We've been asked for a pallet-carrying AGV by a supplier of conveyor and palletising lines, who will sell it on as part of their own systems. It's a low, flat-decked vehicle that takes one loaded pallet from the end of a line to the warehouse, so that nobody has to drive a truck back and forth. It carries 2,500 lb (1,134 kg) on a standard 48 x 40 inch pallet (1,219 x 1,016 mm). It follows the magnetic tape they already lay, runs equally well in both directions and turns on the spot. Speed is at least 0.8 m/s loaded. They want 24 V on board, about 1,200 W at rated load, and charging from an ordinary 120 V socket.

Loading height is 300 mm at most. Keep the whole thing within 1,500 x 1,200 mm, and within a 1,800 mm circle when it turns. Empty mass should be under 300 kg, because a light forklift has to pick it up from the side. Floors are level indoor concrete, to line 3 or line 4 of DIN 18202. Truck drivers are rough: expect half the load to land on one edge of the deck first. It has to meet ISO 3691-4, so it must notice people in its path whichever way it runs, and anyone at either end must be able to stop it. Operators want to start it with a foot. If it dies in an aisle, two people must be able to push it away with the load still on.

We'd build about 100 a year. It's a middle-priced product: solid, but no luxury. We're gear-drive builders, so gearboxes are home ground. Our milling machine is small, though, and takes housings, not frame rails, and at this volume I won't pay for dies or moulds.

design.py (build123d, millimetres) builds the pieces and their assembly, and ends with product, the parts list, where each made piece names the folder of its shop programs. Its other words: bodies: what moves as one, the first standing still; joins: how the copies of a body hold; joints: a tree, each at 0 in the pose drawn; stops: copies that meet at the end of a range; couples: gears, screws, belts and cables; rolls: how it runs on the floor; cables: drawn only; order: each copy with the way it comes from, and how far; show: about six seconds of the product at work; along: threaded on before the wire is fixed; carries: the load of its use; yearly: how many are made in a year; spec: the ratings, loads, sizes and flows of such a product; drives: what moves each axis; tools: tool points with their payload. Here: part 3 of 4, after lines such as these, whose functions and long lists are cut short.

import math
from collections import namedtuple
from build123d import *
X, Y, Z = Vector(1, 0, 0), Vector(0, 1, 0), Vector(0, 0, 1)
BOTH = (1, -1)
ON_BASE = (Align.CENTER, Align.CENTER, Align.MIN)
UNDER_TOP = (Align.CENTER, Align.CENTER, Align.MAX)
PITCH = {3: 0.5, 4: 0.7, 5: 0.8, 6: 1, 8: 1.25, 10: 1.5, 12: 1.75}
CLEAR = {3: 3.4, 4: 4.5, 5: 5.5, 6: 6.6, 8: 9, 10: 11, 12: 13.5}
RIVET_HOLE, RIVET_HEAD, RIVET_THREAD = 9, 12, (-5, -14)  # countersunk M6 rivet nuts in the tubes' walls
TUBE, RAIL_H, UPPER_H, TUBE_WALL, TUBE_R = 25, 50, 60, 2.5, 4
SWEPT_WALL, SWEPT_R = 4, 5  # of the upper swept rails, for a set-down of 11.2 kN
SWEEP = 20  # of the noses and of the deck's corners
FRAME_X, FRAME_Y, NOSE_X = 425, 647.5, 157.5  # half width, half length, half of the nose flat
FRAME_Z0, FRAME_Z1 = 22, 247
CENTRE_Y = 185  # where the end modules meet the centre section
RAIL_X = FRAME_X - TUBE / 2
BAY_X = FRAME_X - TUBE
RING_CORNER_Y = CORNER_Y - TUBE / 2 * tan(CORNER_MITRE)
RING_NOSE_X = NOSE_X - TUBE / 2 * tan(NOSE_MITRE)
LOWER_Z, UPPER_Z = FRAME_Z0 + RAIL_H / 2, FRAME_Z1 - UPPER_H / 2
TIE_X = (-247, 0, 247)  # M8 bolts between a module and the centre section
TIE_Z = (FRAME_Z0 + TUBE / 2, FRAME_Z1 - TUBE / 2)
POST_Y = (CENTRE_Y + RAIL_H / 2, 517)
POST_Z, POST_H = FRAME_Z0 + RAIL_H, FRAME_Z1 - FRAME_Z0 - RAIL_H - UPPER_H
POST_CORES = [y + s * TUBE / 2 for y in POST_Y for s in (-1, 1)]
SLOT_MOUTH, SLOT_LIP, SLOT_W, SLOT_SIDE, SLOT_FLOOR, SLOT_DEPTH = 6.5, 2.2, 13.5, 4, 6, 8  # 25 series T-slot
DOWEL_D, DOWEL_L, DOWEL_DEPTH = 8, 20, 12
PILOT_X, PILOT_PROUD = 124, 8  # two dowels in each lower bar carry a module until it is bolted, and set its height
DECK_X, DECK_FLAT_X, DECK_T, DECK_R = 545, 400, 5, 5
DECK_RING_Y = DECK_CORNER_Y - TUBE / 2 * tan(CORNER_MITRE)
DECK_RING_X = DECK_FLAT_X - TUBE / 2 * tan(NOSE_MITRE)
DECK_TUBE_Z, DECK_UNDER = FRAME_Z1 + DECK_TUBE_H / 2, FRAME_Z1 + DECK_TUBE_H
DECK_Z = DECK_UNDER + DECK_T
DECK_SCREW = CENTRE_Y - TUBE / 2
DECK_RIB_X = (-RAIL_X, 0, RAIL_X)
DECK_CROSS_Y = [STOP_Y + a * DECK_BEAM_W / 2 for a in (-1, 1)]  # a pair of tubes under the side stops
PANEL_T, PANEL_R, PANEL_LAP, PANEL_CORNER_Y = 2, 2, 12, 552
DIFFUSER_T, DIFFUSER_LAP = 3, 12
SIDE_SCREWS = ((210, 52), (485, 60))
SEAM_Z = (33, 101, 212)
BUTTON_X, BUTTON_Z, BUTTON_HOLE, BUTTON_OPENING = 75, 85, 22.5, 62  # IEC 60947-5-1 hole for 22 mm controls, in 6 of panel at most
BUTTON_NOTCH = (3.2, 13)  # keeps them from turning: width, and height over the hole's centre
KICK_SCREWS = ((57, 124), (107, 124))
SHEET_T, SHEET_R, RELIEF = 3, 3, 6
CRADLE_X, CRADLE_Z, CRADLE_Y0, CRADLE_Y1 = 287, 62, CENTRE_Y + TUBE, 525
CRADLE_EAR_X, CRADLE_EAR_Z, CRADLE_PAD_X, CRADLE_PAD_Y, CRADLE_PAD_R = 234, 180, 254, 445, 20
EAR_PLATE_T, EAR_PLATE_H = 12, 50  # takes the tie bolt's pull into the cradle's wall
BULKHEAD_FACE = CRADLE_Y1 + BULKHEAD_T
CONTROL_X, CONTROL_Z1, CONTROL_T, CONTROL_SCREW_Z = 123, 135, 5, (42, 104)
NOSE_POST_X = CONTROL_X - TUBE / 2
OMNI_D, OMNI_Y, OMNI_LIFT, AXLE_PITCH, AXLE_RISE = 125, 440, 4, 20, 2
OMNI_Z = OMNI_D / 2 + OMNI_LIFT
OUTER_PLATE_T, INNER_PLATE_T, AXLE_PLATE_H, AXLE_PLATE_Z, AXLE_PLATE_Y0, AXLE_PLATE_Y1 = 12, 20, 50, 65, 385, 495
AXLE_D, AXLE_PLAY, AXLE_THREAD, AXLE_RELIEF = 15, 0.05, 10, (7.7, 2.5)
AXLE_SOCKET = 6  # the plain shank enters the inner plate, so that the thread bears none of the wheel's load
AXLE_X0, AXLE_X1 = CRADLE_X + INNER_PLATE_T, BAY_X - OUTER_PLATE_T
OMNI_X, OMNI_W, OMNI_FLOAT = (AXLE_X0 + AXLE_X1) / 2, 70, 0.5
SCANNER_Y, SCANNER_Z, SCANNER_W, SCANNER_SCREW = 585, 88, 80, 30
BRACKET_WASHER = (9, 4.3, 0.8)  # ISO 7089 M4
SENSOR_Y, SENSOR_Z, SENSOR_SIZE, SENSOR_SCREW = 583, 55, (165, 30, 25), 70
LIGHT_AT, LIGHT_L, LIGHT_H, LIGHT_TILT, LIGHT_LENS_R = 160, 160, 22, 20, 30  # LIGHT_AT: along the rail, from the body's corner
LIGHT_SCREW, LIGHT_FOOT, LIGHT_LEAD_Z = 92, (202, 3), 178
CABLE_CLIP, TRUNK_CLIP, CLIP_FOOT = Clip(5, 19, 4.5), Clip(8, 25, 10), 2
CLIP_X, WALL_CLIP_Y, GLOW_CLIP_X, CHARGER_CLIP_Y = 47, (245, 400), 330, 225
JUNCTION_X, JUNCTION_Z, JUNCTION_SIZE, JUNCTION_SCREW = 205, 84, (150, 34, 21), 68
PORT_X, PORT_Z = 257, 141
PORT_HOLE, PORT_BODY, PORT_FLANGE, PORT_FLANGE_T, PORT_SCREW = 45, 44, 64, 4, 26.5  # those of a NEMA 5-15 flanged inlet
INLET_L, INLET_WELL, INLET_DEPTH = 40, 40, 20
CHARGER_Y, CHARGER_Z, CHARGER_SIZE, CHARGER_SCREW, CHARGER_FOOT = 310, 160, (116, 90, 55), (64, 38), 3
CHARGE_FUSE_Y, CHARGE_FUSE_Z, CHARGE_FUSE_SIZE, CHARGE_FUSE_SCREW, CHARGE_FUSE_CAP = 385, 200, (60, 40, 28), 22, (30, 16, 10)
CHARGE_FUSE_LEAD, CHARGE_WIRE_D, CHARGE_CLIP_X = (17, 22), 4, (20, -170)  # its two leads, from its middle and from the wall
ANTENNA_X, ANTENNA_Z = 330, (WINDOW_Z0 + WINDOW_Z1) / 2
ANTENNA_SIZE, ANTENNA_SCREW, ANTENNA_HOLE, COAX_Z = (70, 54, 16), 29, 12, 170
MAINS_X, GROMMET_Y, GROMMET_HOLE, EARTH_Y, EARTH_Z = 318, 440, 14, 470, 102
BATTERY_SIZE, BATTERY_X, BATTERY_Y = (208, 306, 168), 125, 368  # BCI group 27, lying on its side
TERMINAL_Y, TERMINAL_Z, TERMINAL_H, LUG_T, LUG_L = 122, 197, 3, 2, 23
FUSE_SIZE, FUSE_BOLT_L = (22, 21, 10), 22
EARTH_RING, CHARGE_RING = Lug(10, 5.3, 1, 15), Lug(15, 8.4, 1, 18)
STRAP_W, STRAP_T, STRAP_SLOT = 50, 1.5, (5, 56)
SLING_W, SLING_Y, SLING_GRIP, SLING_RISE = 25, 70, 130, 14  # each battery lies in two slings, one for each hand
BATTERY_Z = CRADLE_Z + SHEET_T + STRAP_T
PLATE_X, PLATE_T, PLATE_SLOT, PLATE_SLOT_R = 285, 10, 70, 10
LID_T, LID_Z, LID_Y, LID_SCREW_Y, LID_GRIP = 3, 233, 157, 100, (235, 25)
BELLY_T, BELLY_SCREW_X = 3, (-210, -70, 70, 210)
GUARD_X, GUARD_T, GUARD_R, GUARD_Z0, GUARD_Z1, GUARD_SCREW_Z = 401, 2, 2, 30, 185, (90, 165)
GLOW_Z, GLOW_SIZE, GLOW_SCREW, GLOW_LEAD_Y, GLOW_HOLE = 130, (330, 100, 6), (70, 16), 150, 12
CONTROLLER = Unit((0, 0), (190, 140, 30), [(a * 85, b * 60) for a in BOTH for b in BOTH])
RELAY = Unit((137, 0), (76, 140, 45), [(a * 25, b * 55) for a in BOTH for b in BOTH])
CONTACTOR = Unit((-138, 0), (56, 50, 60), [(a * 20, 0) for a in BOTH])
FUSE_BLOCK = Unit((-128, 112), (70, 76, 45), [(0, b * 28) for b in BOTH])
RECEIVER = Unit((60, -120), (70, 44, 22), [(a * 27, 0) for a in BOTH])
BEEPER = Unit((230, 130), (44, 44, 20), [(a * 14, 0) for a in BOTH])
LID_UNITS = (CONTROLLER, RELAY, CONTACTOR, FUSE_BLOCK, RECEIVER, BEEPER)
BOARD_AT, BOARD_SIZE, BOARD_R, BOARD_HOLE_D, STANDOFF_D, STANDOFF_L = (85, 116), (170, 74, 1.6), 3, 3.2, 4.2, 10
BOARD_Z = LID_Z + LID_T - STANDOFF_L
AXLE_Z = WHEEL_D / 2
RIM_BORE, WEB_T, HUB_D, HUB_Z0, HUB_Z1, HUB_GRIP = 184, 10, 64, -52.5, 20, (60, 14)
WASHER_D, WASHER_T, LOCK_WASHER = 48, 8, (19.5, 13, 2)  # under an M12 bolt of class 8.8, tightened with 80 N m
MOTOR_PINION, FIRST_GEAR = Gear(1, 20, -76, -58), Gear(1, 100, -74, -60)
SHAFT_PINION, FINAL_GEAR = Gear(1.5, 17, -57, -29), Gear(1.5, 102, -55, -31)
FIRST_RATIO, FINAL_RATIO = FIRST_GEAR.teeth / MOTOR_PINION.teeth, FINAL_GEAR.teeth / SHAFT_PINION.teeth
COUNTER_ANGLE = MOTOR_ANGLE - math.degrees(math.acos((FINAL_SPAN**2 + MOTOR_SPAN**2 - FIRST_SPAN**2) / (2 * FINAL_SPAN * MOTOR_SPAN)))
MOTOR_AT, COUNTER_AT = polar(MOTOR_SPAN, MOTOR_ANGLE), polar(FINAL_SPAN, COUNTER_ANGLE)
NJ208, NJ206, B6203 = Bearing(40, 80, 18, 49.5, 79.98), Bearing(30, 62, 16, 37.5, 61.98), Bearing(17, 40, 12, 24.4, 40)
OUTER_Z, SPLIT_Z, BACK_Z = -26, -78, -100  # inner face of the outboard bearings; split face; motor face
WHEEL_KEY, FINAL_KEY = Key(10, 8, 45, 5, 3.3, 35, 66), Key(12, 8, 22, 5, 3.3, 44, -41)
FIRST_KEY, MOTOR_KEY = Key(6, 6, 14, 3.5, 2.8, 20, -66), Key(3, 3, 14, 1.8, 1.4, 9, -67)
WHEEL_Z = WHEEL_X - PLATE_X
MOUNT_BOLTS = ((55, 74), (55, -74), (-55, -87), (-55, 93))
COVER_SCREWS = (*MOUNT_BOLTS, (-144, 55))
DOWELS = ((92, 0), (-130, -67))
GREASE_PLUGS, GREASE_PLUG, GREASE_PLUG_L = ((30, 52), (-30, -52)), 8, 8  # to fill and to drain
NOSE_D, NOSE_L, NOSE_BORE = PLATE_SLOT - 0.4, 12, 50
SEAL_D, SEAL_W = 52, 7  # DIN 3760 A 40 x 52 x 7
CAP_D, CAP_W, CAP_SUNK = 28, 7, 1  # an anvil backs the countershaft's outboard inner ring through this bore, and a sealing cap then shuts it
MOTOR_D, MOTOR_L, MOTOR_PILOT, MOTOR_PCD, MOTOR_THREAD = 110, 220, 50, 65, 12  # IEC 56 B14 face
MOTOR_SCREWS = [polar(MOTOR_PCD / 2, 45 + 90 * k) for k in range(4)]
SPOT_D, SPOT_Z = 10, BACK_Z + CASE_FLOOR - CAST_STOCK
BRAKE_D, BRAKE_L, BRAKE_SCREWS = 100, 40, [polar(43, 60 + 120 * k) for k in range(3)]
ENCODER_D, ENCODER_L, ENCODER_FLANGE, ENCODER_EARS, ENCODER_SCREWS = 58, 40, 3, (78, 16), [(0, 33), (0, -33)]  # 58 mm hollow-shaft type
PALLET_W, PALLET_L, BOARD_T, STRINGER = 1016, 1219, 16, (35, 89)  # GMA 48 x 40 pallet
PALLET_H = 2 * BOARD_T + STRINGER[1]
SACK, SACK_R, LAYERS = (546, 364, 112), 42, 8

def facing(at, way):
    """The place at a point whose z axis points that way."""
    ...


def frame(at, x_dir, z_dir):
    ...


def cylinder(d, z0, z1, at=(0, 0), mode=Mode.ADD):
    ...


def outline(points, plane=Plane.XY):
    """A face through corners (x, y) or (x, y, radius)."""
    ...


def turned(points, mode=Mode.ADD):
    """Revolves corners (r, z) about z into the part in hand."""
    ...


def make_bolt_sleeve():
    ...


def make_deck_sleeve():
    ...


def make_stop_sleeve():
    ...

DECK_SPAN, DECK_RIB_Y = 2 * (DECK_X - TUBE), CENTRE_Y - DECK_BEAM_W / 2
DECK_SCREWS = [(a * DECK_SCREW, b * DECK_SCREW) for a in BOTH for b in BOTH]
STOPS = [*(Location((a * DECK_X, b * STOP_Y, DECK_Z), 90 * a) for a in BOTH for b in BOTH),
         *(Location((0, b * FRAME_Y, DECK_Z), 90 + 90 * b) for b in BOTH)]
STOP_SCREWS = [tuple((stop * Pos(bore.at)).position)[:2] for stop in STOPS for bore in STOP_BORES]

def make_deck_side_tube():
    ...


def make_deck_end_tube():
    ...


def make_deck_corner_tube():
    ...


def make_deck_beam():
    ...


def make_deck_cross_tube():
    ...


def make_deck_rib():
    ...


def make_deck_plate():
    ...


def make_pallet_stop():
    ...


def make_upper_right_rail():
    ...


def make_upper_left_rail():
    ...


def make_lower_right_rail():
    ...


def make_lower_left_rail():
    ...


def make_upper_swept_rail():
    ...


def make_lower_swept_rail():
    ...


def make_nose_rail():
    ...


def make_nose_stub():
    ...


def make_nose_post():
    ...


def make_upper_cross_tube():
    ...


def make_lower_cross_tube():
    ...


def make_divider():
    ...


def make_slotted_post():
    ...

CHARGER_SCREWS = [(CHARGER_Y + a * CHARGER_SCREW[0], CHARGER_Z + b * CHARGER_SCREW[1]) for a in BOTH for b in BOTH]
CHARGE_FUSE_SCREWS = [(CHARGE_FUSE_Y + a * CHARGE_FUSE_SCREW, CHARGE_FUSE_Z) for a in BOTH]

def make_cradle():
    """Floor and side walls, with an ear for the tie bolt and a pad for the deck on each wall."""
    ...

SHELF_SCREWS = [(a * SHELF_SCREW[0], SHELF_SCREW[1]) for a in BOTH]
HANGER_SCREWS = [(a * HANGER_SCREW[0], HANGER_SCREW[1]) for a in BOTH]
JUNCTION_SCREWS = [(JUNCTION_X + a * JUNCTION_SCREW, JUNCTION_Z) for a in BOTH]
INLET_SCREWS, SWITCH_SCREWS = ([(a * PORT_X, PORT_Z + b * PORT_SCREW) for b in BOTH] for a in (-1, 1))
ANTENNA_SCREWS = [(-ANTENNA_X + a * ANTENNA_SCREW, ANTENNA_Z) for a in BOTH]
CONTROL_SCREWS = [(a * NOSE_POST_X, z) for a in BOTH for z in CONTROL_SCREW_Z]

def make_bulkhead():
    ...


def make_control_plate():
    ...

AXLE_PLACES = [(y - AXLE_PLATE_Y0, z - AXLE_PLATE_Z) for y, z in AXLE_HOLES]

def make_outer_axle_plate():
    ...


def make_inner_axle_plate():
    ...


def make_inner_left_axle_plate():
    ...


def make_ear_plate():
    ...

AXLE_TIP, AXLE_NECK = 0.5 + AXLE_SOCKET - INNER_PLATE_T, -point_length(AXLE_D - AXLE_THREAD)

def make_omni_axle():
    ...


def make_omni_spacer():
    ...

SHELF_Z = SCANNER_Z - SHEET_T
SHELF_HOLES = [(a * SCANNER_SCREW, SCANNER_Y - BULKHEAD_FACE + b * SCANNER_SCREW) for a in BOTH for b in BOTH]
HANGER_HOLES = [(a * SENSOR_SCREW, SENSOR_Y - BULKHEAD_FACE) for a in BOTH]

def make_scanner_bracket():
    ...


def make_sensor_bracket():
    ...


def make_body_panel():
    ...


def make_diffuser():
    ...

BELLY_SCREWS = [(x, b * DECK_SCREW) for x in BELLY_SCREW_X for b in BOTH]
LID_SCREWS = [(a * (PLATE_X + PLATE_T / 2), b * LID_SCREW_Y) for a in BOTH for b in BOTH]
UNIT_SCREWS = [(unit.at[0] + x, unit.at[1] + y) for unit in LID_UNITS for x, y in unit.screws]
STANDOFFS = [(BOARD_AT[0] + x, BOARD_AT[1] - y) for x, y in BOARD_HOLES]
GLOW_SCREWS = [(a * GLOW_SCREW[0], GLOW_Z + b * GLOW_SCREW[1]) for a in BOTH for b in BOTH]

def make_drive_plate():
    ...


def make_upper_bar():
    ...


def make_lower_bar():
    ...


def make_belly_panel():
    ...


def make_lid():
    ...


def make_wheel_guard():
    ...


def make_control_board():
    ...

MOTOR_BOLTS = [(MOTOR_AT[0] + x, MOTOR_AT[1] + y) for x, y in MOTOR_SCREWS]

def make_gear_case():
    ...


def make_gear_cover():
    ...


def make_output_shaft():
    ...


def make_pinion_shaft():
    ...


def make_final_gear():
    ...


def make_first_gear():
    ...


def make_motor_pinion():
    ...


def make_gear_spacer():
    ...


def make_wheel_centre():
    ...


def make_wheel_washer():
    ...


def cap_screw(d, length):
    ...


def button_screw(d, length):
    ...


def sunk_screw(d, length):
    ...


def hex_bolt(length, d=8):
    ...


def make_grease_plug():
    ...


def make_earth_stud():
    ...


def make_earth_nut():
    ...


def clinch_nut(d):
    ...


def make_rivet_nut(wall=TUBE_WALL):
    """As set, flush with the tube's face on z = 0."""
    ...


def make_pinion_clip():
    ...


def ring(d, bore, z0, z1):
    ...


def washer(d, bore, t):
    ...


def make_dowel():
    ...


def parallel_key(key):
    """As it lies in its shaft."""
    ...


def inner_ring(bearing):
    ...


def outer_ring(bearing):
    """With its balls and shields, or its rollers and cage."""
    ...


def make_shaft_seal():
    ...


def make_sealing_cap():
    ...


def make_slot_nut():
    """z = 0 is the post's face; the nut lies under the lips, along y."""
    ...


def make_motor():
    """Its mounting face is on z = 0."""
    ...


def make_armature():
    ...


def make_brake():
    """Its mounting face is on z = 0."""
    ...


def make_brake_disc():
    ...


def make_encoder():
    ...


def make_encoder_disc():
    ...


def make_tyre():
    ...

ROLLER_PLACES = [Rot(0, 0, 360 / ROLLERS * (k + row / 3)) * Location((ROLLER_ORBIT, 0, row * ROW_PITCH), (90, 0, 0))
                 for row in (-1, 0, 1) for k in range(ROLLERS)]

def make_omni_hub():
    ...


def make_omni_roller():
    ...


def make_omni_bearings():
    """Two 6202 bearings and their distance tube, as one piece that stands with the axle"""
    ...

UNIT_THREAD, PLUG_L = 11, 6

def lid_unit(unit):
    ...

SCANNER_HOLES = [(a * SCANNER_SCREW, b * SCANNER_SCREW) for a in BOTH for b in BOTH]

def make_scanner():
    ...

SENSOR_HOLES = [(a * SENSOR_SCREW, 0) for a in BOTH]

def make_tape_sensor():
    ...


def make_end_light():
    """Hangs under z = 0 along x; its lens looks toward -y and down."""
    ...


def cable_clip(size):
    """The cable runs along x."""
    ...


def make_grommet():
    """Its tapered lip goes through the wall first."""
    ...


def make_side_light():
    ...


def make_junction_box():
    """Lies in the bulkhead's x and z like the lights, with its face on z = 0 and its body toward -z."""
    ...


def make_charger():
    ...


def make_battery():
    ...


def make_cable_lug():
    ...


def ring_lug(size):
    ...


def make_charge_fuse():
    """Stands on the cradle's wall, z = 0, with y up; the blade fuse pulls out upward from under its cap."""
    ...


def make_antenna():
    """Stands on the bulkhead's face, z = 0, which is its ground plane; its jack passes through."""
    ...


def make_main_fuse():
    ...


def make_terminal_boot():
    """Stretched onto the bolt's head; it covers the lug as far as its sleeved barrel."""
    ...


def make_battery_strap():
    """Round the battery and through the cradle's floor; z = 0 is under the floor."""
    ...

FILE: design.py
def make_battery_sling():
    """A band of webbing round the battery, with a hand loop sewn on top."""
    w, _, h = BATTERY_SIZE
    arch = [(SLING_GRIP / 2, h + STRAP_T), (SLING_GRIP / 2 - SLING_RISE, h + SLING_RISE)]
    under = [*arch, *[(-x, z) for x, z in reversed(arch)]]
    with BuildPart() as sling:
        with BuildSketch(Plane.XZ):
            with Locations((0, h / 2)):
                RectangleRounded(w + 2 * STRAP_T, h + 2 * STRAP_T, STRAP_T)
                Rectangle(w, h, mode=Mode.SUBTRACT)
            Polygon(*[(x, z - STRAP_T) for x, z in reversed(under)], *under, align=None)
        extrude(amount=SLING_W / 2, both=True)
    return sling.part


# Buttons, main switch and brake releases stand on their plate's face, z = 0; y is up.
BARREL_D, BARREL_L, BARREL_THREAD_L, STROKE, LEGEND_D, LEGEND_T, LOCK_RING = 22, 45, 14, 3, 60, 0.8, (29, 6)
SWITCH_TURN, SWITCH_LUG, SWITCH_H, SWITCH_L, SWITCH_STUD, SWITCH_STUD_D, SWITCH_STUD_L = 90, 30, 22, 30, 10, 14, 14
RELEASE_H, RELEASE_L, RELEASE_STROKE, RELEASE_BAR = 18, 30, 15, (44, 12)


def stem_room(top, stroke):
    """Corners (r, z) down the room in which a head's stem and its collar move."""
    return [(5.05, top), (5.05, -10), (7.1, -10), (7.1, -13 - stroke), (0, -13 - stroke)]


def button_body(bezel_d, bezel_z0, bezel_z1):
    with BuildPart() as body:
        with Locations((0, BARREL_D / 2, bezel_z0)):  # lies in the plate's notch
            Box(BUTTON_NOTCH[0] - 0.4, 2 * (BUTTON_NOTCH[1] - 0.4) - BARREL_D, bezel_z0 + 2, align=UNDER_TOP)
        turned([(0, -BARREL_L), (BARREL_D / 2 - 1, -BARREL_L), (BARREL_D / 2 - 1, -BARREL_THREAD_L), (BARREL_D / 2, -BARREL_THREAD_L), (BARREL_D / 2, bezel_z0),
                (bezel_d / 2, bezel_z0), (bezel_d / 2, bezel_z1 - 1), (bezel_d / 2 - 1, bezel_z1), *stem_room(bezel_z1, STROKE)])
    return body.part


def button_head(d, z0, z1, r):
    with BuildPart() as head:
        turned([(0, -13), (7, -13), (7, -10), (5, -10), (5, z0), (d / 2, z0), (d / 2, z1, r), (0, z1 + 1)])
    return head.part


def make_stop_collar():
    with BuildPart() as collar:
        with BuildSketch():
            Circle(LEGEND_D / 2)
            Circle(BUTTON_HOLE / 2, mode=Mode.SUBTRACT)
            Rectangle(*BUTTON_NOTCH, align=(Align.CENTER, Align.MIN), mode=Mode.SUBTRACT)
        extrude(amount=LEGEND_T)
    return collar.part


def flanged(behind, before):
    """A unit for a port of the bulkhead, from its corners (r, z) behind and before the flange."""
    with BuildPart() as unit:
        turned([*behind, (behind[-1][0], 0), (PORT_FLANGE / 2, 0), (PORT_FLANGE / 2, PORT_FLANGE_T), (before[0][0], PORT_FLANGE_T), *before])
        for a in BOTH:
            cylinder(CLEAR[4], 0, PORT_FLANGE_T, (0, a * PORT_SCREW), Mode.SUBTRACT)
    return unit.part


def make_charge_inlet():
    r, well = PORT_BODY / 2, INLET_WELL / 2
    body = flanged([(0, -INLET_L), (r, -INLET_L)], [(r, 12, 3), (0, 12)])
    with BuildPart() as inlet:
        add(body)
        cylinder(INLET_WELL, -INLET_DEPTH, 8, mode=Mode.SUBTRACT)  # takes the cord's connector, under the cap
        with Locations((6.35, -3, -INLET_DEPTH), (-6.35, -3, -INLET_DEPTH)):
            Box(1.5, 6.35, 16, align=ON_BASE)
        cylinder(4.75, -INLET_DEPTH, 19 - INLET_DEPTH, (0, 9))
        with Locations((well + 5, 0, PORT_FLANGE_T)):
            Box(8, 14, 8, align=ON_BASE)  # hinge of the push-latch cap
    return inlet.part


def make_main_switch():
    body = flanged([(0, -SWITCH_L), (PORT_BODY / 2, -SWITCH_L)], [(20, SWITCH_H, 2), *stem_room(SWITCH_H, 0.1)])
    with BuildPart() as switch:
        add(body)
        revolve(outline([(0, -13.1), (9.1, -13.1), (9.1, -10), (0, -10)], Plane.XZ), Axis.Z, SWITCH_TURN + SWITCH_LUG, mode=Mode.SUBTRACT)
        for a in BOTH:
            cylinder(SWITCH_STUD_D, -SWITCH_L - SWITCH_STUD_L, -SWITCH_L, (a * SWITCH_STUD, -a * SWITCH_STUD))  # M8 studs under their boots
    return switch.part


def make_main_switch_knob():
    stem = button_head(36, SWITCH_H + 0.1, SWITCH_H + 5, 1)
    with BuildPart() as knob:
        add(stem)
        revolve(outline([(0, -13), (9, -13), (9, -10), (0, -10)], Plane.XZ), Axis.Z, SWITCH_LUG)
        with BuildSketch(Plane.XY.offset(SWITCH_H + 4)):
            SlotOverall(34, 8)
        extrude(amount=18)
    return knob.part


def make_brake_release():
    return flanged([(0, -RELEASE_L), (5, -RELEASE_L), (10, 6 - RELEASE_L)], [(10, RELEASE_H, 1), (5.05, RELEASE_H), (5.05, RELEASE_STROKE - 10),
                                                                           (7.1, RELEASE_STROKE - 10), (7.1, -13), (0, -13)])


def make_release_handle():
    top = RELEASE_H + RELEASE_BAR[1]
    with BuildPart() as handle:
        turned([(0, -13), (7, -13), (7, -10), (5, -10), (5, top), (0, top)])
        with Locations(facing((0, 0, top), X)):
            Cylinder(RELEASE_BAR[1] / 2, RELEASE_BAR[0])
        fillet([*handle.faces().sort_by(Axis.X)[0].edges(), *handle.faces().sort_by(Axis.X)[-1].edges()], 3)
    return handle.part


# ================================================================ the load
def make_pallet():
    w, h = STRINGER
    with BuildPart() as pallet:
        with Locations((0, 0, BOARD_T)), GridLocations((PALLET_W - w) / 2, 1, 3, 1):
            Box(w, PALLET_L, h, align=ON_BASE)
        with Locations((0, 0, BOARD_T)), GridLocations(1, 686, 1, 2):
            Box(PALLET_W, 229, 35, align=ON_BASE, mode=Mode.SUBTRACT)
        for z, middle, pitch in ((0, 3, 130), (BOARD_T + h, 5, 155)):
            with Locations((0, 0, z)):
                with GridLocations(1, PALLET_L - 140, 1, 2):
                    Box(PALLET_W, 140, BOARD_T, align=ON_BASE)
                with GridLocations(1, pitch, 1, middle):
                    Box(PALLET_W, 89, BOARD_T, align=ON_BASE)
    return pallet.part


def make_sacks():
    """Forty sacks, five to a layer, under stretch film."""
    l, w, h = SACK
    with BuildPart() as sack:
        Box(l - 2, w - 2, h - 1, align=ON_BASE)
        fillet(sack.edges(), SACK_R)
    layer = [*(Location((-w / 2, k * w, 0)) for k in (-1, 0, 1)), *(Location((l / 2, b * l / 2, 0), 90) for b in BOTH)]
    with BuildPart() as load:
        Box(l + w - 40, 2 * l - 40, LAYERS * h - 24, align=ON_BASE)
        fillet(load.edges().filter_by(Axis.Z) + load.edges().group_by(Axis.Z)[-1], SACK_R)
        add([Location((0, 0, k * h), 180 * (k + 1)) * place * sack.part for k in range(LAYERS) for place in layer])
    return load.part


# ================================================================ places
ENDS = (Location(), Rot(0, 0, 180))  # rear module and right drive; front module and left drive


def twice(*places):
    return [end * place for end in ENDS for place in places]


def pair(place, z):
    """A ring's tube, and the same tube turned over on the other side."""
    return [place, Pos(0, 0, z) * Rot(0, 180, 0) * Pos(0, 0, -z) * place]


def on_wall(y, z):
    """A clip on the inside of the cradle's right wall."""
    return frame((CRADLE_X - SHEET_T, y, z), Y, -X)


def on_bulkhead(points, stand_off=0):
    return [facing((x, BULKHEAD_FACE + stand_off, z), Y) for x, z in points]


def in_drive(points, z, way=Z):
    return [DRIVE * facing((*p, z), way) for p in points]


DRIVE = frame((PLATE_X, 0, AXLE_Z), Y, X)
MOTOR = DRIVE * Pos(*MOTOR_AT, BACK_Z)
BRAKE = MOTOR * Pos(0, 0, -MOTOR_L)
ENCODER = BRAKE * Pos(0, 0, -BRAKE_L)
# Each shaft is turned so that its teeth stand in the gaps of its mate.
COUNTER_TURN = COUNTER_ANGLE + 180 + 180 / SHAFT_PINION.teeth
MESH_ANGLE = math.degrees(math.atan2(MOTOR_AT[1] - COUNTER_AT[1], MOTOR_AT[0] - COUNTER_AT[0]))
ROTOR_TURN = Rot(0, 0, MESH_ANGLE + 180 + 180 / MOTOR_PINION.teeth + FIRST_RATIO * ((MESH_ANGLE - COUNTER_TURN) % (360 / FIRST_GEAR.teeth)))
OUTPUT = DRIVE * Rot(0, 0, COUNTER_ANGLE)
COUNTER = DRIVE * Location((*COUNTER_AT, 0), COUNTER_TURN)
ROTOR = DRIVE * Pos(*MOTOR_AT, 0) * ROTOR_TURN
WHEEL = OUTPUT * Pos(0, 0, WHEEL_Z)

COUNTER_BEARINGS = [DRIVE * Pos(*COUNTER_AT, z) for z in (OUTER_Z, SPLIT_Z - B6203.width)]
OMNIS = twice(*[frame((a * OMNI_X, OMNI_Y, OMNI_Z), -Z, X) for a in BOTH])
STOP_BUTTON, KICK_BUTTON = (frame((a * BUTTON_X, FRAME_Y, BUTTON_Z), -X, Y) for a in (-1, 1))
BATTERIES = [Pos(a * BATTERY_X, BATTERY_Y, BATTERY_Z) for a in (-1, 1)]
# Minus and plus of the left battery, then of the right one
TERMINALS = [frame((a * BATTERY_X + BATTERY_SIZE[0] / 2 + TERMINAL_H, BATTERY_Y + b * TERMINAL_Y, TERMINAL_Z), way, X)
             for a, b, way in ((-1, -1, -Y), (-1, 1, -Y), (1, -1, Z), (1, 1, -Y))]
# The charger's minus lug lies under the first, the main fuse under the last.
LUGS = [terminal * Pos(0, 0, under) for terminal, under in zip(TERMINALS, (CHARGE_RING.t, 0, 0, FUSE_SIZE[2]))]
CHARGE_LUG = TERMINALS[0] * Rot(0, 0, 90)
CHARGE_FUSE = frame((CRADLE_X - SHEET_T, CHARGE_FUSE_Y, CHARGE_FUSE_Z), -Y, -X)
ANTENNA = frame((ANTENNA_X, -BULKHEAD_FACE, ANTENNA_Z), X, -Y)
MAIN_SWITCH, INLET = (frame((a * PORT_X, BULKHEAD_FACE, PORT_Z), -X, Y) for a in BOTH)
RELEASES = [ENDS[1] * port for port in (MAIN_SWITCH, INLET)]  # of the right brake and of the left one
EARTH_LUG = frame((SHEET_T - CRADLE_X, EARTH_Y, EARTH_Z), Z, X)
GAP_Y = CENTRE_Y + TUBE / 2  # between the drive plates and the cradles
SIDE_NUTS = [facing((a * FRAME_X, y, z), a * X) for a in BOTH for y, z in SIDE_SCREWS]
POST_NUTS = [facing((x, FRAME_Y - CONTROL_T, z), Y) for x, z in CONTROL_SCREWS]
RIVET_NUTS = [*SIDE_NUTS, *POST_NUTS]
LIGHTS = [Location((a * RAIL_X, RING_CORNER_Y, FRAME_Z1 - UPPER_H), 180 - a * SWEEP) * Pos(a * LIGHT_AT, 0) for a in BOTH]
LIGHT_NUTS = [light * facing((a * LIGHT_SCREW, 0, 0), -Z) for light in LIGHTS for a in BOTH]
TIE_SLEEVES = twice(*[facing((x, CENTRE_Y, z), Y) for z in TIE_Z for x in TIE_X])
SLOT_NUTS = [frame((a * RAIL_X, CENTRE_Y, z), X, -Y) for a in BOTH for z in GUARD_SCREW_Z]

if __name__ == "__main__":
    hung = {unit.at: Pos(*unit.at, LID_Z) * lid_unit(unit) for unit in LID_UNITS}
    deck_side, deck_end, deck_corner, deck_beam = make_deck_side_tube(), make_deck_end_tube(), make_deck_corner_tube(), make_deck_beam()
    lock_ring = ring(LOCK_RING[0], BARREL_D, -LOCK_RING[1], 0)

    def placed(piece, places):
        return [place * piece for place in places]

    assembly = Compound(children=[
        *placed(make_drive_plate(), twice(DRIVE)),  # Drive plate
        *placed(make_upper_bar(), twice(Pos(-PLATE_X, DECK_SCREW, TIE_Z[1]))),  # Upper bar
        *placed(make_lower_bar(), twice(Pos(-PLATE_X, DECK_SCREW, TIE_Z[0]))),  # Lower bar
        *placed(make_dowel(), twice(*[facing((a * PILOT_X, CENTRE_Y + PILOT_PROUD, TIE_Z[0]), -Y) for a in BOTH])),  # Module dowel
        Pos(0, 0, FRAME_Z0 - BELLY_T) * make_belly_panel(),  # Belly panel-1
        *placed(sunk_screw(4, 12), [facing((*p, FRAME_Z0 - BELLY_T), -Z) for p in BELLY_SCREWS]),  # Belly screw

        *placed(make_gear_case(), twice(DRIVE)),  # Gear case
        *placed(make_gear_cover(), twice(DRIVE)),  # Gear cover
        *placed(make_output_shaft(), twice(OUTPUT)),  # Output shaft
        *placed(make_final_gear(), twice(OUTPUT)),  # Final gear
        *placed(parallel_key(FINAL_KEY), twice(OUTPUT)),  # Final gear key
        *placed(make_pinion_shaft(), twice(COUNTER)),  # Pinion shaft
        *placed(make_first_gear(), twice(COUNTER)),  # First gear
        *placed(parallel_key(FIRST_KEY), twice(COUNTER)),  # First gear key
        *placed(make_gear_spacer(), twice(COUNTER * Pos(0, 0, SPLIT_Z))),  # Gear spacer
        *placed(make_motor_pinion(), twice(ROTOR)),  # Motor pinion
        *placed(parallel_key(MOTOR_KEY), twice(ROTOR)),  # Motor key
        *placed(make_pinion_clip(), twice(ROTOR * Pos(0, 0, MOTOR_PINION.z1))),  # Pinion clip
        *placed(inner_ring(NJ208), twice(DRIVE * Pos(0, 0, OUTER_Z))),  # Outboard bearing inner ring
        *placed(outer_ring(NJ208), twice(DRIVE * Pos(0, 0, OUTER_Z))),  # Outboard bearing outer ring
        *placed(inner_ring(NJ206), twice(DRIVE * Pos(0, 0, SPLIT_Z - NJ206.width))),  # Inboard bearing inner ring
        *placed(outer_ring(NJ206), twice(DRIVE * Pos(0, 0, SPLIT_Z - NJ206.width))),  # Inboard bearing outer ring
        *placed(inner_ring(B6203), twice(*COUNTER_BEARINGS)),  # Countershaft bearing inner ring
        *placed(outer_ring(B6203), twice(*COUNTER_BEARINGS)),  # Countershaft bearing outer ring
        *placed(make_shaft_seal(), twice(DRIVE * Pos(0, 0, NOSE_L - SEAL_W))),  # Shaft seal
        *placed(make_sealing_cap(), twice(DRIVE * Pos(*COUNTER_AT, -CAP_SUNK))),  # Sealing cap
        *placed(make_dowel(), twice(*in_drive(DOWELS, SPLIT_Z - DOWEL_L / 2))),  # Cover dowel
        *placed(cap_screw(6, 35), twice(*in_drive(COVER_SCREWS, BACK_Z, -Z))),  # Cover screw
        *placed(make_grease_plug(), twice(*in_drive(GREASE_PLUGS, BACK_Z, -Z))),  # Grease plug
        *placed(make_motor(), twice(MOTOR)),  # Motor
        *placed(make_armature(), twice(MOTOR * ROTOR_TURN)),  # Motor armature
        *placed(cap_screw(5, 12), twice(*in_drive(MOTOR_BOLTS, SPOT_Z))),  # Motor screw
        *placed(make_brake(), twice(BRAKE)),  # Brake
        *placed(make_brake_disc(), twice(BRAKE * ROTOR_TURN)),  # Brake disc
        *placed(cap_screw(5, 50), twice(*[BRAKE * facing((*p, -BRAKE_L), -Z) for p in BRAKE_SCREWS])),  # Brake screw
        *placed(make_encoder(), twice(ENCODER)),  # Encoder
        *placed(make_encoder_disc(), twice(ENCODER * ROTOR_TURN)),  # Encoder disc
        *placed(cap_screw(3, 8), twice(*[ENCODER * facing((*p, -ENCODER_FLANGE), -Z) for p in ENCODER_SCREWS])),  # Encoder screw
        *placed(make_dowel(), twice(*in_drive(DOWELS, -DOWEL_L / 2))),  # Drive dowel
        *placed(cap_screw(10, 30), twice(*in_drive(MOUNT_BOLTS, PLATE_T))),  # Drive bolt
        *placed(make_wheel_centre(), twice(WHEEL)),  # Wheel centre
        *placed(make_tyre(), twice(WHEEL)),  # Tyre
        *placed(parallel_key(WHEEL_KEY), twice(OUTPUT)),  # Wheel key
        *placed(make_wheel_washer(), twice(WHEEL * Pos(0, 0, HUB_Z1))),  # Wheel washer
        *placed(washer(*LOCK_WASHER), twice(WHEEL * Pos(0, 0, HUB_Z1 + WASHER_T))),  # Wheel lock washer
        *placed(hex_bolt(30, d=12), twice(WHEEL * Pos(0, 0, HUB_Z1 + WASHER_T + LOCK_WASHER[2]))),  # Wheel bolt

        *placed(make_lower_cross_tube(), twice(Pos(-BAY_X, CENTRE_Y + TUBE / 2, LOWER_Z))),  # Lower cross tube
        *placed(make_lower_right_rail(), twice(Location((RAIL_X, CENTRE_Y, LOWER_Z), 90))),  # Lower right rail
        *placed(make_lower_left_rail(), twice(Location((-RAIL_X, CENTRE_Y, LOWER_Z), 90))),  # Lower left rail
        *placed(make_lower_swept_rail(), twice(*pair(Location((RAIL_X, RING_CORNER_Y, LOWER_Z), 180 - SWEEP), LOWER_Z))),  # Lower swept rail
        *placed(make_nose_stub(), twice(*pair(Location((RING_NOSE_X, FRAME_Y - TUBE / 2, LOWER_Z), 180), LOWER_Z))),  # Nose stub
        *placed(make_nose_post(), twice(*[frame((a * NOSE_POST_X, FRAME_Y - CONTROL_T - TUBE / 2, FRAME_Z0), Z, -X) for a in BOTH])),  # Nose post
        *placed(make_outer_axle_plate(), twice(*[Location((a * (BAY_X - OUTER_PLATE_T / 2), AXLE_PLATE_Y0, AXLE_PLATE_Z), 90) for a in BOTH])),  # Outer axle plate
        *placed(make_inner_axle_plate(), twice(Location((CRADLE_X + INNER_PLATE_T / 2, AXLE_PLATE_Y0, AXLE_PLATE_Z), 90))),  # Inner axle plate
        *placed(make_inner_left_axle_plate(), twice(Location((-CRADLE_X - INNER_PLATE_T / 2, AXLE_PLATE_Y0, AXLE_PLATE_Z), 90))),  # Inner left axle plate
        *placed(make_cradle(), ENDS),  # Cradle
        *placed(make_ear_plate(), twice(*[Location((a * CRADLE_EAR_X, CRADLE_Y0 + SHEET_T + EAR_PLATE_T / 2, FRAME_Z1 - EAR_PLATE_H / 2), 90 - 90 * a) for a in BOTH])),  # Ear plate
        *placed(make_divider(), twice(Location((0, CRADLE_Y0, CRADLE_Z + SHEET_T + TUBE / 2), 90))),  # Divider
        *placed(make_bulkhead(), twice(frame((0, BULKHEAD_FACE, 0), X, -Y))),  # Bulkhead
        *placed(make_upper_cross_tube(), twice(Pos(-BAY_X, CENTRE_Y + TUBE / 2, TIE_Z[1]))),  # Upper cross tube
        *placed(make_upper_right_rail(), twice(Location((RAIL_X, CENTRE_Y, UPPER_Z), 90))),  # Upper right rail
        *placed(make_upper_left_rail(), twice(Location((-RAIL_X, CENTRE_Y, UPPER_Z), 90))),  # Upper left rail
        *placed(make_upper_swept_rail(), twice(*pair(Location((RAIL_X, RING_CORNER_Y, UPPER_Z), 180 - SWEEP), UPPER_Z))),  # Upper swept rail
        *placed(make_nose_rail(), twice(Location((RING_NOSE_X, FRAME_Y - TUBE / 2, UPPER_Z), 180))),  # Nose rail
        *placed(make_slotted_post(), twice(*[Pos(a * RAIL_X, y, POST_Z) for a in BOTH for y in POST_Y])),  # Slotted post
        *placed(cap_screw(6, 20), twice(*[facing((a * RAIL_X, y, POST_Z - TUBE_WALL), -Z) for a in BOTH for y in POST_CORES])),  # Post foot screw
        *placed(cap_screw(6, 20), twice(*[Pos(a * RAIL_X, y, POST_Z + POST_H + TUBE_WALL) for a in BOTH for y in POST_CORES])),  # Post head screw
        *placed(make_bolt_sleeve(), TIE_SLEEVES),  # Bolt sleeve
        *placed(hex_bolt(50), twice(*[facing((x, CRADLE_Y0, TIE_Z[0]), Y) for x in TIE_X], facing((0, CRADLE_Y0, TIE_Z[1]), Y))),  # Tie bolt
        *placed(hex_bolt(60), twice(*[facing((x, CRADLE_Y0 + SHEET_T + EAR_PLATE_T, TIE_Z[1]), Y) for x in TIE_X[::2]])),  # Ear bolt
        *placed(make_rivet_nut(), twice(*RIVET_NUTS)),  # Rivet nut

        *placed(make_omni_hub(), OMNIS),  # Omni hub
        *placed(make_omni_roller(), [omni * place for omni in OMNIS for place in ROLLER_PLACES]),  # Omni roller
        *placed(make_omni_bearings(), OMNIS),  # Omni bearings
        *placed(make_omni_spacer(), [omni * facing((0, 0, a * OMNI_W / 2), a * Z) for omni in OMNIS for a in BOTH]),  # Omni spacer
        *placed(make_omni_axle(), twice(*[facing((a * (AXLE_X0 - AXLE_SOCKET), OMNI_Y, OMNI_Z), a * X) for a in BOTH])),  # Omni axle

        *placed(make_slot_nut(), twice(*SLOT_NUTS)),  # Slot nut
        *placed(make_wheel_guard(), ENDS),  # Wheel guard
        *placed(button_screw(5, 8), twice(*[nut * Pos(0, 0, GUARD_T) for nut in SLOT_NUTS])),  # Guard screw
        *placed(make_side_light(), twice(frame((GUARD_X + GUARD_T, 0, GLOW_Z), Y, X))),  # Side light
        *placed(clinch_nut(4), twice(*[facing((GUARD_X, y, z), -X) for y, z in GLOW_SCREWS])),  # Side light nut
        *placed(button_screw(4, 10), twice(*[facing((GUARD_X + GUARD_T + GLOW_SIZE[2], y, z), X) for y, z in GLOW_SCREWS])),  # Side light screw

        *placed(make_scanner_bracket(), twice(Pos(0, BULKHEAD_FACE, 0))),  # Scanner bracket
        *placed(make_scanner(), twice(Pos(0, SCANNER_Y, SCANNER_Z))),  # Laser scanner
        *placed(button_screw(5, 10), twice(*[facing((x, BULKHEAD_FACE + y, SHELF_Z), -Z) for x, y in SHELF_HOLES])),  # Scanner screw
        *placed(make_sensor_bracket(), twice(Pos(0, BULKHEAD_FACE, 0))),  # Sensor bracket
        *placed(make_tape_sensor(), twice(Pos(0, SENSOR_Y, SENSOR_Z))),  # Tape sensor
        *placed(button_screw(4, 10), twice(*[Pos(x, BULKHEAD_FACE + y, SENSOR_Z + SHEET_T) for x, y in HANGER_HOLES])),  # Sensor screw
        *placed(washer(*BRACKET_WASHER), twice(*on_bulkhead(HANGER_SCREWS + SHELF_SCREWS, SHEET_T))),  # Bracket washer
        *placed(button_screw(4, 8), twice(*on_bulkhead(HANGER_SCREWS + SHELF_SCREWS, SHEET_T + BRACKET_WASHER[2]))),  # Bracket screw
        *placed(make_rivet_nut(SWEPT_WALL), twice(*LIGHT_NUTS)),  # End light nut
        *placed(make_end_light(), twice(*LIGHTS)),  # End light
        *placed(button_screw(6, 16), twice(*[nut * Pos(0, 0, LIGHT_FOOT[1]) for nut in LIGHT_NUTS])),  # End light screw
        *placed(cable_clip(CABLE_CLIP), twice(*[frame((a * CLIP_X, BULKHEAD_FACE, LIGHT_LEAD_Z), X, Y) for a in BOTH], Pos(GLOW_CLIP_X, GAP_Y, POST_Z))),  # Cable clip
        *placed(cable_clip(TRUNK_CLIP), twice(*[on_wall(y, JUNCTION_Z) for y in WALL_CLIP_Y])),  # Trunk clip
        *placed(make_junction_box(), twice(frame((JUNCTION_X, BULKHEAD_FACE, JUNCTION_Z), X, -Y))),  # Junction box
        *placed(cap_screw(4, 25), twice(*on_bulkhead(JUNCTION_SCREWS, JUNCTION_SIZE[2]))),  # Junction screw
        MAIN_SWITCH * make_main_switch(),  # Main switch-1
        MAIN_SWITCH * make_main_switch_knob(),  # Main switch knob-1
        *placed(button_screw(4, 8), on_bulkhead(SWITCH_SCREWS, PORT_FLANGE_T)),  # Main switch screw
        *placed(cable_clip(TRUNK_CLIP), [on_wall(y, PORT_Z + SWITCH_STUD) for y in WALL_CLIP_Y]),  # Switch lead clip
        *placed(make_brake_release(), RELEASES),  # Brake release
        *placed(make_release_handle(), RELEASES),  # Brake release handle
        *placed(button_screw(4, 8), [ENDS[1] * place for place in on_bulkhead(SWITCH_SCREWS + INLET_SCREWS, PORT_FLANGE_T)]),  # Brake release screw
        *placed(cable_clip(CABLE_CLIP), [frame((a * (SHEET_T - CRADLE_X), -WALL_CLIP_Y[1], PORT_Z), Y, a * X) for a in BOTH]),  # Release cable clip
        ANTENNA * make_antenna(),  # Antenna-1
        *placed(cap_screw(4, 20), [ENDS[1] * place for place in on_bulkhead(ANTENNA_SCREWS, ANTENNA_SIZE[2])]),  # Antenna screw
        *placed(cable_clip(CABLE_CLIP), [frame((CRADLE_X, -y, COAX_Z), Y, X) for y in WALL_CLIP_Y]),  # Antenna lead clip
        INLET * make_charge_inlet(),  # Charge inlet-1
        *placed(button_screw(4, 8), on_bulkhead(INLET_SCREWS, PORT_FLANGE_T)),  # Inlet screw
        frame((-CRADLE_X, CHARGER_Y, CHARGER_Z), -Y, -X) * make_charger(),  # Charger-1
        *placed(clinch_nut(5), [facing((SHEET_T - CRADLE_X, y, z), X) for y, z in CHARGER_SCREWS]),  # Charger nut
        *placed(button_screw(5, 8), [facing((-CRADLE_X - CHARGER_FOOT, y, z), -X) for y, z in CHARGER_SCREWS]),  # Charger screw
        frame((-CRADLE_X, CHARGER_CLIP_Y, CHARGER_Z), Y, -X) * cable_clip(TRUNK_CLIP),  # Charger lead clip-1
        CHARGE_FUSE * make_charge_fuse(),  # Charge fuse-1
        *placed(button_screw(4, 12), [facing((CRADLE_X, y, z), X) for y, z in CHARGE_FUSE_SCREWS]),  # Charge fuse screw
        *placed(cable_clip(CABLE_CLIP), [Pos(x, GAP_Y, POST_Z) for x in CHARGE_CLIP_X]),  # Charge wire clip
        facing((-CRADLE_X, GROMMET_Y, PORT_Z), X) * make_grommet(),  # Grommet-1
        EARTH_LUG * Pos(0, 0, -SHEET_T) * make_earth_stud(),  # Earth stud-1
        EARTH_LUG * ring_lug(EARTH_RING),  # Earth lug-1
        EARTH_LUG * Pos(0, 0, EARTH_RING.t) * make_earth_nut(),  # Earth nut-1
        *placed(make_control_plate(), twice(frame((0, FRAME_Y, 0), X, -Y))),  # Control plate
        *placed(sunk_screw(6, 20), twice(*[facing((x, FRAME_Y, z), Y) for x, z in CONTROL_SCREWS])),  # Control plate screw
        *placed(make_stop_collar(), twice(STOP_BUTTON)),  # Stop button collar
        *placed(button_body(29, LEGEND_T, 9), twice(STOP_BUTTON)),  # Stop button
        *placed(button_head(32, 9 + STROKE, 21, 4), twice(STOP_BUTTON)),  # Stop button head
        *placed(button_body(58, 0, 3), twice(KICK_BUTTON)),  # Kick button
        *placed(button_head(46, 3 + STROKE, 10, 3), twice(KICK_BUTTON)),  # Kick button head
        *placed(lock_ring, [button * Pos(0, 0, -CONTROL_T) for button in twice(STOP_BUTTON, KICK_BUTTON)]),  # Lock ring

        *placed(make_battery(), BATTERIES),  # Battery
        *placed(make_battery_strap(), [battery * Pos(0, 0, CRADLE_Z - BATTERY_Z) for battery in BATTERIES]),  # Battery strap
        *placed(make_battery_sling(), [battery * Pos(0, b * SLING_Y, 0) for battery in BATTERIES for b in BOTH]),  # Battery sling
        *placed(make_cable_lug(), LUGS),  # Cable lug
        CHARGE_LUG * ring_lug(CHARGE_RING),  # Charge lug-1
        TERMINALS[3] * make_main_fuse(),  # Main fuse-1
        LUGS[3] * Pos(0, 0, LUG_T) * hex_bolt(FUSE_BOLT_L),  # Fuse bolt-1
        *placed(hex_bolt(12), [lug * Pos(0, 0, LUG_T) for lug in LUGS[:3]]),  # Terminal bolt
        *placed(make_terminal_boot(), LUGS),  # Terminal boot

        Pos(0, 0, LID_Z) * make_lid(),  # Lid-1
        *placed(button_screw(5, 12), [Pos(*p, LID_Z + LID_T) for p in LID_SCREWS]),  # Lid screw
        hung[CONTROLLER.at],  # Motor controller-1
        hung[RELAY.at],  # Safety relay-1
        hung[CONTACTOR.at],  # Contactor-1
        hung[FUSE_BLOCK.at],  # Fuse block-1
        hung[RECEIVER.at],  # Radio receiver-1
        hung[BEEPER.at],  # Beeper-1
        *placed(button_screw(4, 12), [Pos(*p, LID_Z + LID_T) for p in UNIT_SCREWS]),  # Unit screw
        *placed(ring(STANDOFF_D, 3, 0, STANDOFF_L), [facing((*p, LID_Z + LID_T), -Z) for p in STANDOFFS]),  # Standoff
        frame((*BOARD_AT, BOARD_Z), X, -Z) * make_control_board(),  # Control board-1
        *placed(cap_screw(3, 8), [facing((*p, BOARD_Z - BOARD_SIZE[2]), -Z) for p in STANDOFFS]),  # Board screw

        *placed(make_body_panel(), ENDS),  # Body panel
        *placed(make_diffuser(), twice(frame((FRAME_X - DIFFUSER_T, 0, 0), Y, X))),  # Diffuser
        *placed(button_screw(6, 10), twice(*[facing((0, FRAME_Y + 2 * PANEL_T, z), Y) for z in SEAM_Z[:2]])),  # Seam screw
        *placed(button_screw(6, 10), twice(facing((0, FRAME_Y + 2 * PANEL_T, SEAM_Z[2]), Y))),  # Upper seam screw
        *placed(button_screw(5, 8), twice(*[facing((x, FRAME_Y + PANEL_T, z), Y) for x, z in KICK_SCREWS])),  # Nose screw
        *placed(button_screw(6, 16), twice(*[facing((FRAME_X + PANEL_T, b * y, z), X) for b in BOTH for y, z in SIDE_SCREWS])),  # Side screw

        *placed(deck_beam, twice(Pos(-DECK_SPAN / 2, CENTRE_Y, DECK_TUBE_Z))),  # Deck beam
        *placed(make_deck_rib(), [Location((x, -DECK_RIB_Y, DECK_TUBE_Z), 90) for x in DECK_RIB_X]),  # Deck rib
        *placed(make_deck_cross_tube(), twice(*[Pos(-DECK_SPAN / 2, y, DECK_TUBE_Z) for y in DECK_CROSS_Y])),  # Deck cross tube
        *placed(deck_side, twice(Location((DECK_X - TUBE / 2, -DECK_RING_Y, DECK_TUBE_Z), 90))),  # Deck side tube
        *placed(deck_corner, twice(*pair(Location((DECK_X - TUBE / 2, DECK_RING_Y, DECK_TUBE_Z), 180 - SWEEP), DECK_TUBE_Z))),  # Deck corner tube
        *placed(deck_end, twice(Location((DECK_RING_X, FRAME_Y - TUBE / 2, DECK_TUBE_Z), 180))),  # Deck end tube
        *placed(make_deck_sleeve(), [Pos(*p, FRAME_Z1) for p in DECK_SCREWS]),  # Deck sleeve
        *placed(make_stop_sleeve(), [Pos(*p, FRAME_Z1) for p in STOP_SCREWS]),  # Stop sleeve
        Pos(0, 0, DECK_UNDER) * make_deck_plate(),  # Deck plate-1
        *placed(make_pallet_stop(), STOPS),  # Pallet stop
        *placed(button_screw(6, 30), [facing((*p, FRAME_Z1), -Z) for p in STOP_SCREWS]),  # Pallet stop screw
        *placed(sunk_screw(8, 40), [Pos(*p, DECK_Z) for p in DECK_SCREWS]),  # Deck screw

        Pos(0, 0, DECK_Z) * make_pallet(),  # Pallet-1
        Pos(0, 0, DECK_Z + PALLET_H) * make_sacks(),  # Wrapped sacks-1
    ])


# ================================================================ the product
SIDES, END_NAMES, INNER_PLATES = ("right", "left"), ("rear", "front"), ("Inner axle plate", "Inner left axle plate")
STEEL, FRAME_PAINT = "mild steel S235", "black paint"


def made(material, finish, *names, **more):
    return {name: {"folder": name.lower().replace(" ", "_"), "material": material, "finish": finish, **more} for name in names}


def bought(what, finish, material, grams, **more):
    return {"bought": what, "finish": finish, "material": material, "grams": grams, **more}


def thread(d, start, end, male=False, pitch=None):
    return {"male": male, "d": d, "pitch": pitch or PITCH[d], "from": list(start), "to": list(end)}


def threads_along_z(d, points, z0, z1):
    return [thread(d, (*p, z0), (*p, z1)) for p in points]


def axle_threads(hand):
    return [thread(AXLE_THREAD, (x, hand * (AXLE_SOCKET - AXLE_NECK - INNER_PLATE_T / 2), z), (x, hand * INNER_PLATE_T / 2, z)) for x, z in AXLE_PLACES]


def hung_unit(unit, what, finish, grams, material="ABS V0"):
    return bought(what, finish, material, grams, threads=threads_along_z(4, unit.screws, 0, -UNIT_THREAD))


def nth(name, k, count=1):
    """The copies of a piece that belong to end or side k."""
    return [f"{name}-{k * count + n + 1}" for n in range(count)]


def one(name, k):
    return f"{name}-{k + 1}"


def half_round(vector, k):
    return list(Vector(vector).rotate(Axis.Z, 180 * k))


def point(place, *at):
    return (place * Pos(*at)).position


MOTOR_NAME = "permanent-magnet DC motor 24 V 450 W 2250 rpm, IEC 56 B14 face, sealed long shaft with clip groove, rear shaft"
# Opposed, with their inner rings' ribs toward the gear. At full load they bear 15.3 and 8.6 kN: 21,000 and 45,000 hours, static safety 3.5 and 4.2.
OUTBOARD_NAME, INBOARD_NAME = "cylindrical roller bearing NJ208 E C3 40x80x18, C 62 kN, C0 53 kN", "cylindrical roller bearing NJ206 E C3 30x62x16, C 44 kN, C0 36.5 kN"
BRAKE_NAME = "spring-applied brake 24 V 20 W 4 N m with hand release, Bowden cable stop and a switch that shows it open"
ENCODER_NAME = "safety encoder 24 V 1 W, SIL 2 / PL d, sine and cosine 1024 periods with complementary tracks, 58 mm, form-locked hollow shaft"
OMNI_NAME = ("heavy triple omni-wheel 125 x 68, 15 bore: aluminium hub on two 6202, hard polyurethane rollers with needle bearings on 8 mm pins, "
             "250 kg rolling and 500 kg in a stop")
STOP_NAME = "emergency stop button 22 mm, latching, 2 NC 24 V 3 A"
KICK_NAME = "kick push button 22 mm, 1 NO 24 V 3 A"
SWITCH_NAME = "rotary battery isolator switch 32 V 200 A, flange mounted, two held positions, two M8 studs with boots"
RELEASE_NAME = "turn-to-lock T-handle on a flange, 15 stroke, for a 5 mm Bowden cable"
BARREL_THREAD = [thread(BARREL_D, (0, 0, -2), (0, 0, -BARREL_THREAD_L), True, 1)]

# The screws of drives, frames, brackets and pallet stops, and the omni axles, are set with medium-strength thread locker.
STANDARD = {
    "ISO4762 M3x8": ["Board screw", "Encoder screw"], "ISO4762 M4x20": ["Antenna screw"], "ISO4762 M4x25": ["Junction screw"],
    "ISO4762 M5x12": ["Motor screw"], "ISO4762 M5x50": ["Brake screw"], "ISO4762 M6x20": ["Post foot screw", "Post head screw"], "ISO4762 M6x35": ["Cover screw"],
    "ISO4762 M10x30": ["Drive bolt"], "ISO4017 M12x30": ["Wheel bolt"],
    "ISO4017 M8x12": ["Terminal bolt"], "ISO4017 M8x50": ["Tie bolt"], "ISO4017 M8x60": ["Ear bolt"],
    "ISO7380 M4x8": ["Bracket screw", "Inlet screw", "Main switch screw", "Brake release screw"], "ISO7380 M4x10": ["Sensor screw", "Side light screw"],
    "ISO7380 M4x12": ["Unit screw", "Charge fuse screw"],
    "ISO7380 M5x8": ["Guard screw", "Nose screw", "Charger screw"], "ISO7380 M5x10": ["Scanner screw"], "ISO7380 M5x12": ["Lid screw"],
    "ISO7380 M6x10": ["Seam screw", "Upper seam screw"], "ISO7380 M6x16": ["Side screw", "End light screw"], "ISO7380 M6x30": ["Pallet stop screw"],
    "ISO10642 M4x12": ["Belly screw"], "ISO10642 M6x20": ["Control plate screw"], "ISO10642 M8x40": ["Deck screw"],
    "CLINCH M4": ["Side light nut"], "CLINCH M5": ["Charger nut"], "STANDOFF M3x10": ["Standoff"], "STUD M5x12": ["Earth stud"], "ISO7040 M5": ["Earth nut"],
    "ISO7089 M4": ["Bracket washer"], "DIN6799 7": ["Pinion clip"], "ISO2338 8x20": ["Cover dowel", "Drive dowel", "Module dowel"],
    "BEARING 6203": ["Countershaft bearing inner ring", "Countershaft bearing outer ring"],
}
BRIGHT_SCREWS = ("Seam screw", "Upper seam screw", "Nose screw", "Side screw", "Deck screw", "Pallet stop screw")
PIECES = {
    **made("structural steel S355", FRAME_PAINT, "Deck side tube", "Deck end tube", "Deck corner tube", "Deck beam", "Deck cross tube", "Deck rib",
           "Upper swept rail", "Nose rail"),
    **made(STEEL, FRAME_PAINT, "Drive plate", "Upper bar", "Lower bar", "Lower cross tube", "Lower right rail", "Lower left rail", "Lower swept rail",
           "Nose stub", "Nose post", "Outer axle plate", "Cradle", "Ear plate", "Divider", "Bulkhead", "Upper cross tube", "Upper right rail", "Upper left rail",
           "Control plate", "Wheel guard", "Bolt sleeve", "Deck sleeve", "Stop sleeve"),
    **made(STEEL, FRAME_PAINT, "Inner axle plate", threads=axle_threads(1)),
    **made(STEEL, FRAME_PAINT, "Inner left axle plate", threads=axle_threads(-1)),
    **made("aluminium 5052-H32", "aluminium", "Belly panel", "Lid", "Scanner bracket", "Sensor bracket"),
    **made("aluminium 5052-H32", "#12339a paint", "Body panel"),
    **made("aluminium 6061-T6", "aluminium", "Deck plate", "Pallet stop", "Omni spacer"),
    **made("aluminium 6063-T6", "aluminium", "Slotted post"),
    **made("aluminium A356", "aluminium", "Gear case", "Gear cover"),
    **made("acrylic", "#22d3ff plastic", "Diffuser"),
    **made("alloy steel 42CrMo4", "steel", "Output shaft"),
    **made("alloy steel 42CrMo4", "zinc steel", "Omni axle", threads=[thread(AXLE_THREAD, (0, 0, AXLE_TIP), (0, 0, AXLE_NECK - AXLE_RELIEF[1]), True)]),
    **made("case-hardening steel 16MnCr5", "steel", "Final gear", "First gear", "Pinion shaft", "Motor pinion"),
    **made("free-cutting steel 11SMnPb30", "steel", "Gear spacer"),
    **made("free-cutting steel 11SMnPb30", "zinc steel", "Wheel washer"),
    **made("cast iron", "grey paint", "Wheel centre"),
    **made("FR4", "green plastic", "Control board"),
    **{name: {"bought": standard, **({"finish": "stainless steel"} if name in BRIGHT_SCREWS else {})} for standard, names in STANDARD.items() for name in names},
    "Final gear key": bought("parallel key DIN 6885 A 12x8x22", "steel", "steel C45", 15),
    "First gear key": bought("parallel key DIN 6885 A 6x6x14", "steel", "steel C45", 4),
    "Motor key": bought("parallel key DIN 6885 A 3x3x14", "steel", "steel C45", 1),
    "Wheel key": bought("parallel key DIN 6885 A 10x8x45", "steel", "steel C45", 27),
    "Outboard bearing inner ring": bought(OUTBOARD_NAME, "steel", "bearing steel 100Cr6", 110),
    "Outboard bearing outer ring": bought(OUTBOARD_NAME, "steel", "bearing steel 100Cr6", 280),
    "Inboard bearing inner ring": bought(INBOARD_NAME, "steel", "bearing steel 100Cr6", 55),
    "Inboard bearing outer ring": bought(INBOARD_NAME, "steel", "bearing steel 100Cr6", 150),
    "Wheel lock washer": bought("wedge-lock washer pair DIN 25201 for M12, 13 x 19.5 x 2", "zinc steel", "spring steel", 2),
    **{name: bought("countersunk steel rivet nut M6 for a 9 hole", "zinc steel", "steel", 4, set=True, threads=threads_along_z(6, [(0, 0)], *RIVET_THREAD))
       for name in ("Rivet nut", "End light nut")},
    "Grease plug": bought("collar screw plug M8 x 8 with a captive seal", "zinc steel", "steel", 6, threads=[thread(GREASE_PLUG, (0, 0, 0), (0, 0, -GREASE_PLUG_L), True)]),
    "Shaft seal": bought("radial shaft seal DIN 3760 A 40x52x7", "black rubber", "rubber NBR", 14),
    "Sealing cap": bought("rubber-covered sealing cap VK 28x7", "black rubber", "rubber NBR", 7),
    "Motor": bought(MOTOR_NAME, "black paint", "steel", 4400,
                    threads=threads_along_z(5, MOTOR_SCREWS, 0, -MOTOR_THREAD) + threads_along_z(5, BRAKE_SCREWS, -MOTOR_L, 13 - MOTOR_L)),
    "Motor armature": bought(MOTOR_NAME, "steel", "steel", 2200),
    "Brake": bought(BRAKE_NAME, "zinc steel", "steel", 1250, threads=threads_along_z(3, ENCODER_SCREWS, -BRAKE_L, 8 - BRAKE_L)),
    "Brake disc": bought(BRAKE_NAME, "steel", "steel", 100),
    "Encoder": bought(ENCODER_NAME, "aluminium", "aluminium 6061-T6", 220),
    "Encoder disc": bought(ENCODER_NAME, "steel", "steel", 20),
    "Tyre": bought("press-on polyurethane tyre 250 x 75, 200 bore, 92 Shore A, on a steel band, 1200 kg", "dark grey rubber", "polyurethane", 2800),
    "Omni hub": bought(OMNI_NAME, "aluminium", "aluminium 6061-T6", 1200),
    "Omni roller": bought(OMNI_NAME, "grey rubber", "polyurethane", 13),
    "Omni bearings": bought(OMNI_NAME, "steel", "steel", 140),
    "Slot nut": bought("T-slot nut M5 for 25 series profile", "zinc steel", "steel", 6, threads=threads_along_z(5, [(0, 0)], -0.8, 1.5 - SLOT_DEPTH)),
    "Side light": bought("blue LED panel 24 V 6 W", "#2f6bff plastic", "PC", 220),
    "End light": bought("blue LED light bar 24 V 5 W, 160 long, with a lens that looks 20 degrees down", "#14a0ff plastic", "PC", 110),
    **{name: bought(f"self-adhesive cable clip {size.base} x {size.base} for {size.d} mm cable", "black plastic", "PA6", 2)
       for size, names in ((CABLE_CLIP, ("Cable clip", "Release cable clip", "Antenna lead clip", "Charge wire clip")),
                           (TRUNK_CLIP, ("Trunk clip", "Switch lead clip", "Charger lead clip"))) for name in names},
    "Grommet": bought("grommet 8 x 14 for 3 mm sheet", "black rubber", "rubber EPDM", 1),
    "Laser scanner": bought("safety laser scanner 24 V 6 W, 2 OSSD, 4 fields on 3 coded inputs, warning output, 80 x 80 x 95", "black plastic", "PC", 800, threads=threads_along_z(5, SCANNER_HOLES, 0, 10)),
    "Tape sensor": bought("magnetic guide sensor 5 V 0.5 W, 160 wide, pulse output", "dark grey paint", "aluminium 6061-T6", 250,
                          threads=threads_along_z(4, SENSOR_HOLES, 0, -UNIT_THREAD)),
    "Junction box": bought("passive distribution box, 6 keyed M12 ports, 24 V 4 A", "dark grey plastic", "PBT-GF30 V0", 170),
    "Charge inlet": bought("NEMA 5-15 flanged inlet 120 V 15 A, two poles and earth, with push-latch cap", "black plastic", "PC V0", 90),
    "Charger": bought("sealed on-board lead-acid charger 120 V AC to 24 V 8 A, class II, with 5 A input fuse, thermal cut-out and a drive-inhibit contact", "aluminium", "aluminium 6063-T6", 950),
    "Stop button": bought(STOP_NAME, "black plastic", "PA6", 35, threads=BARREL_THREAD),
    "Stop button head": bought(STOP_NAME, "#e8451c plastic", "PA6", 10),
    "Stop button collar": bought("yellow emergency stop legend plate 60 x 22.5 x 0.8", "#f5d53a plastic", "PC", 3),
    "Kick button": bought(KICK_NAME, "black plastic", "PA6", 45, threads=BARREL_THREAD),
    "Kick button head": bought(KICK_NAME, "#15171f plastic", "PA6", 12),
    "Main switch": bought(SWITCH_NAME, "black plastic", "PA6-GF30 V0", 170),
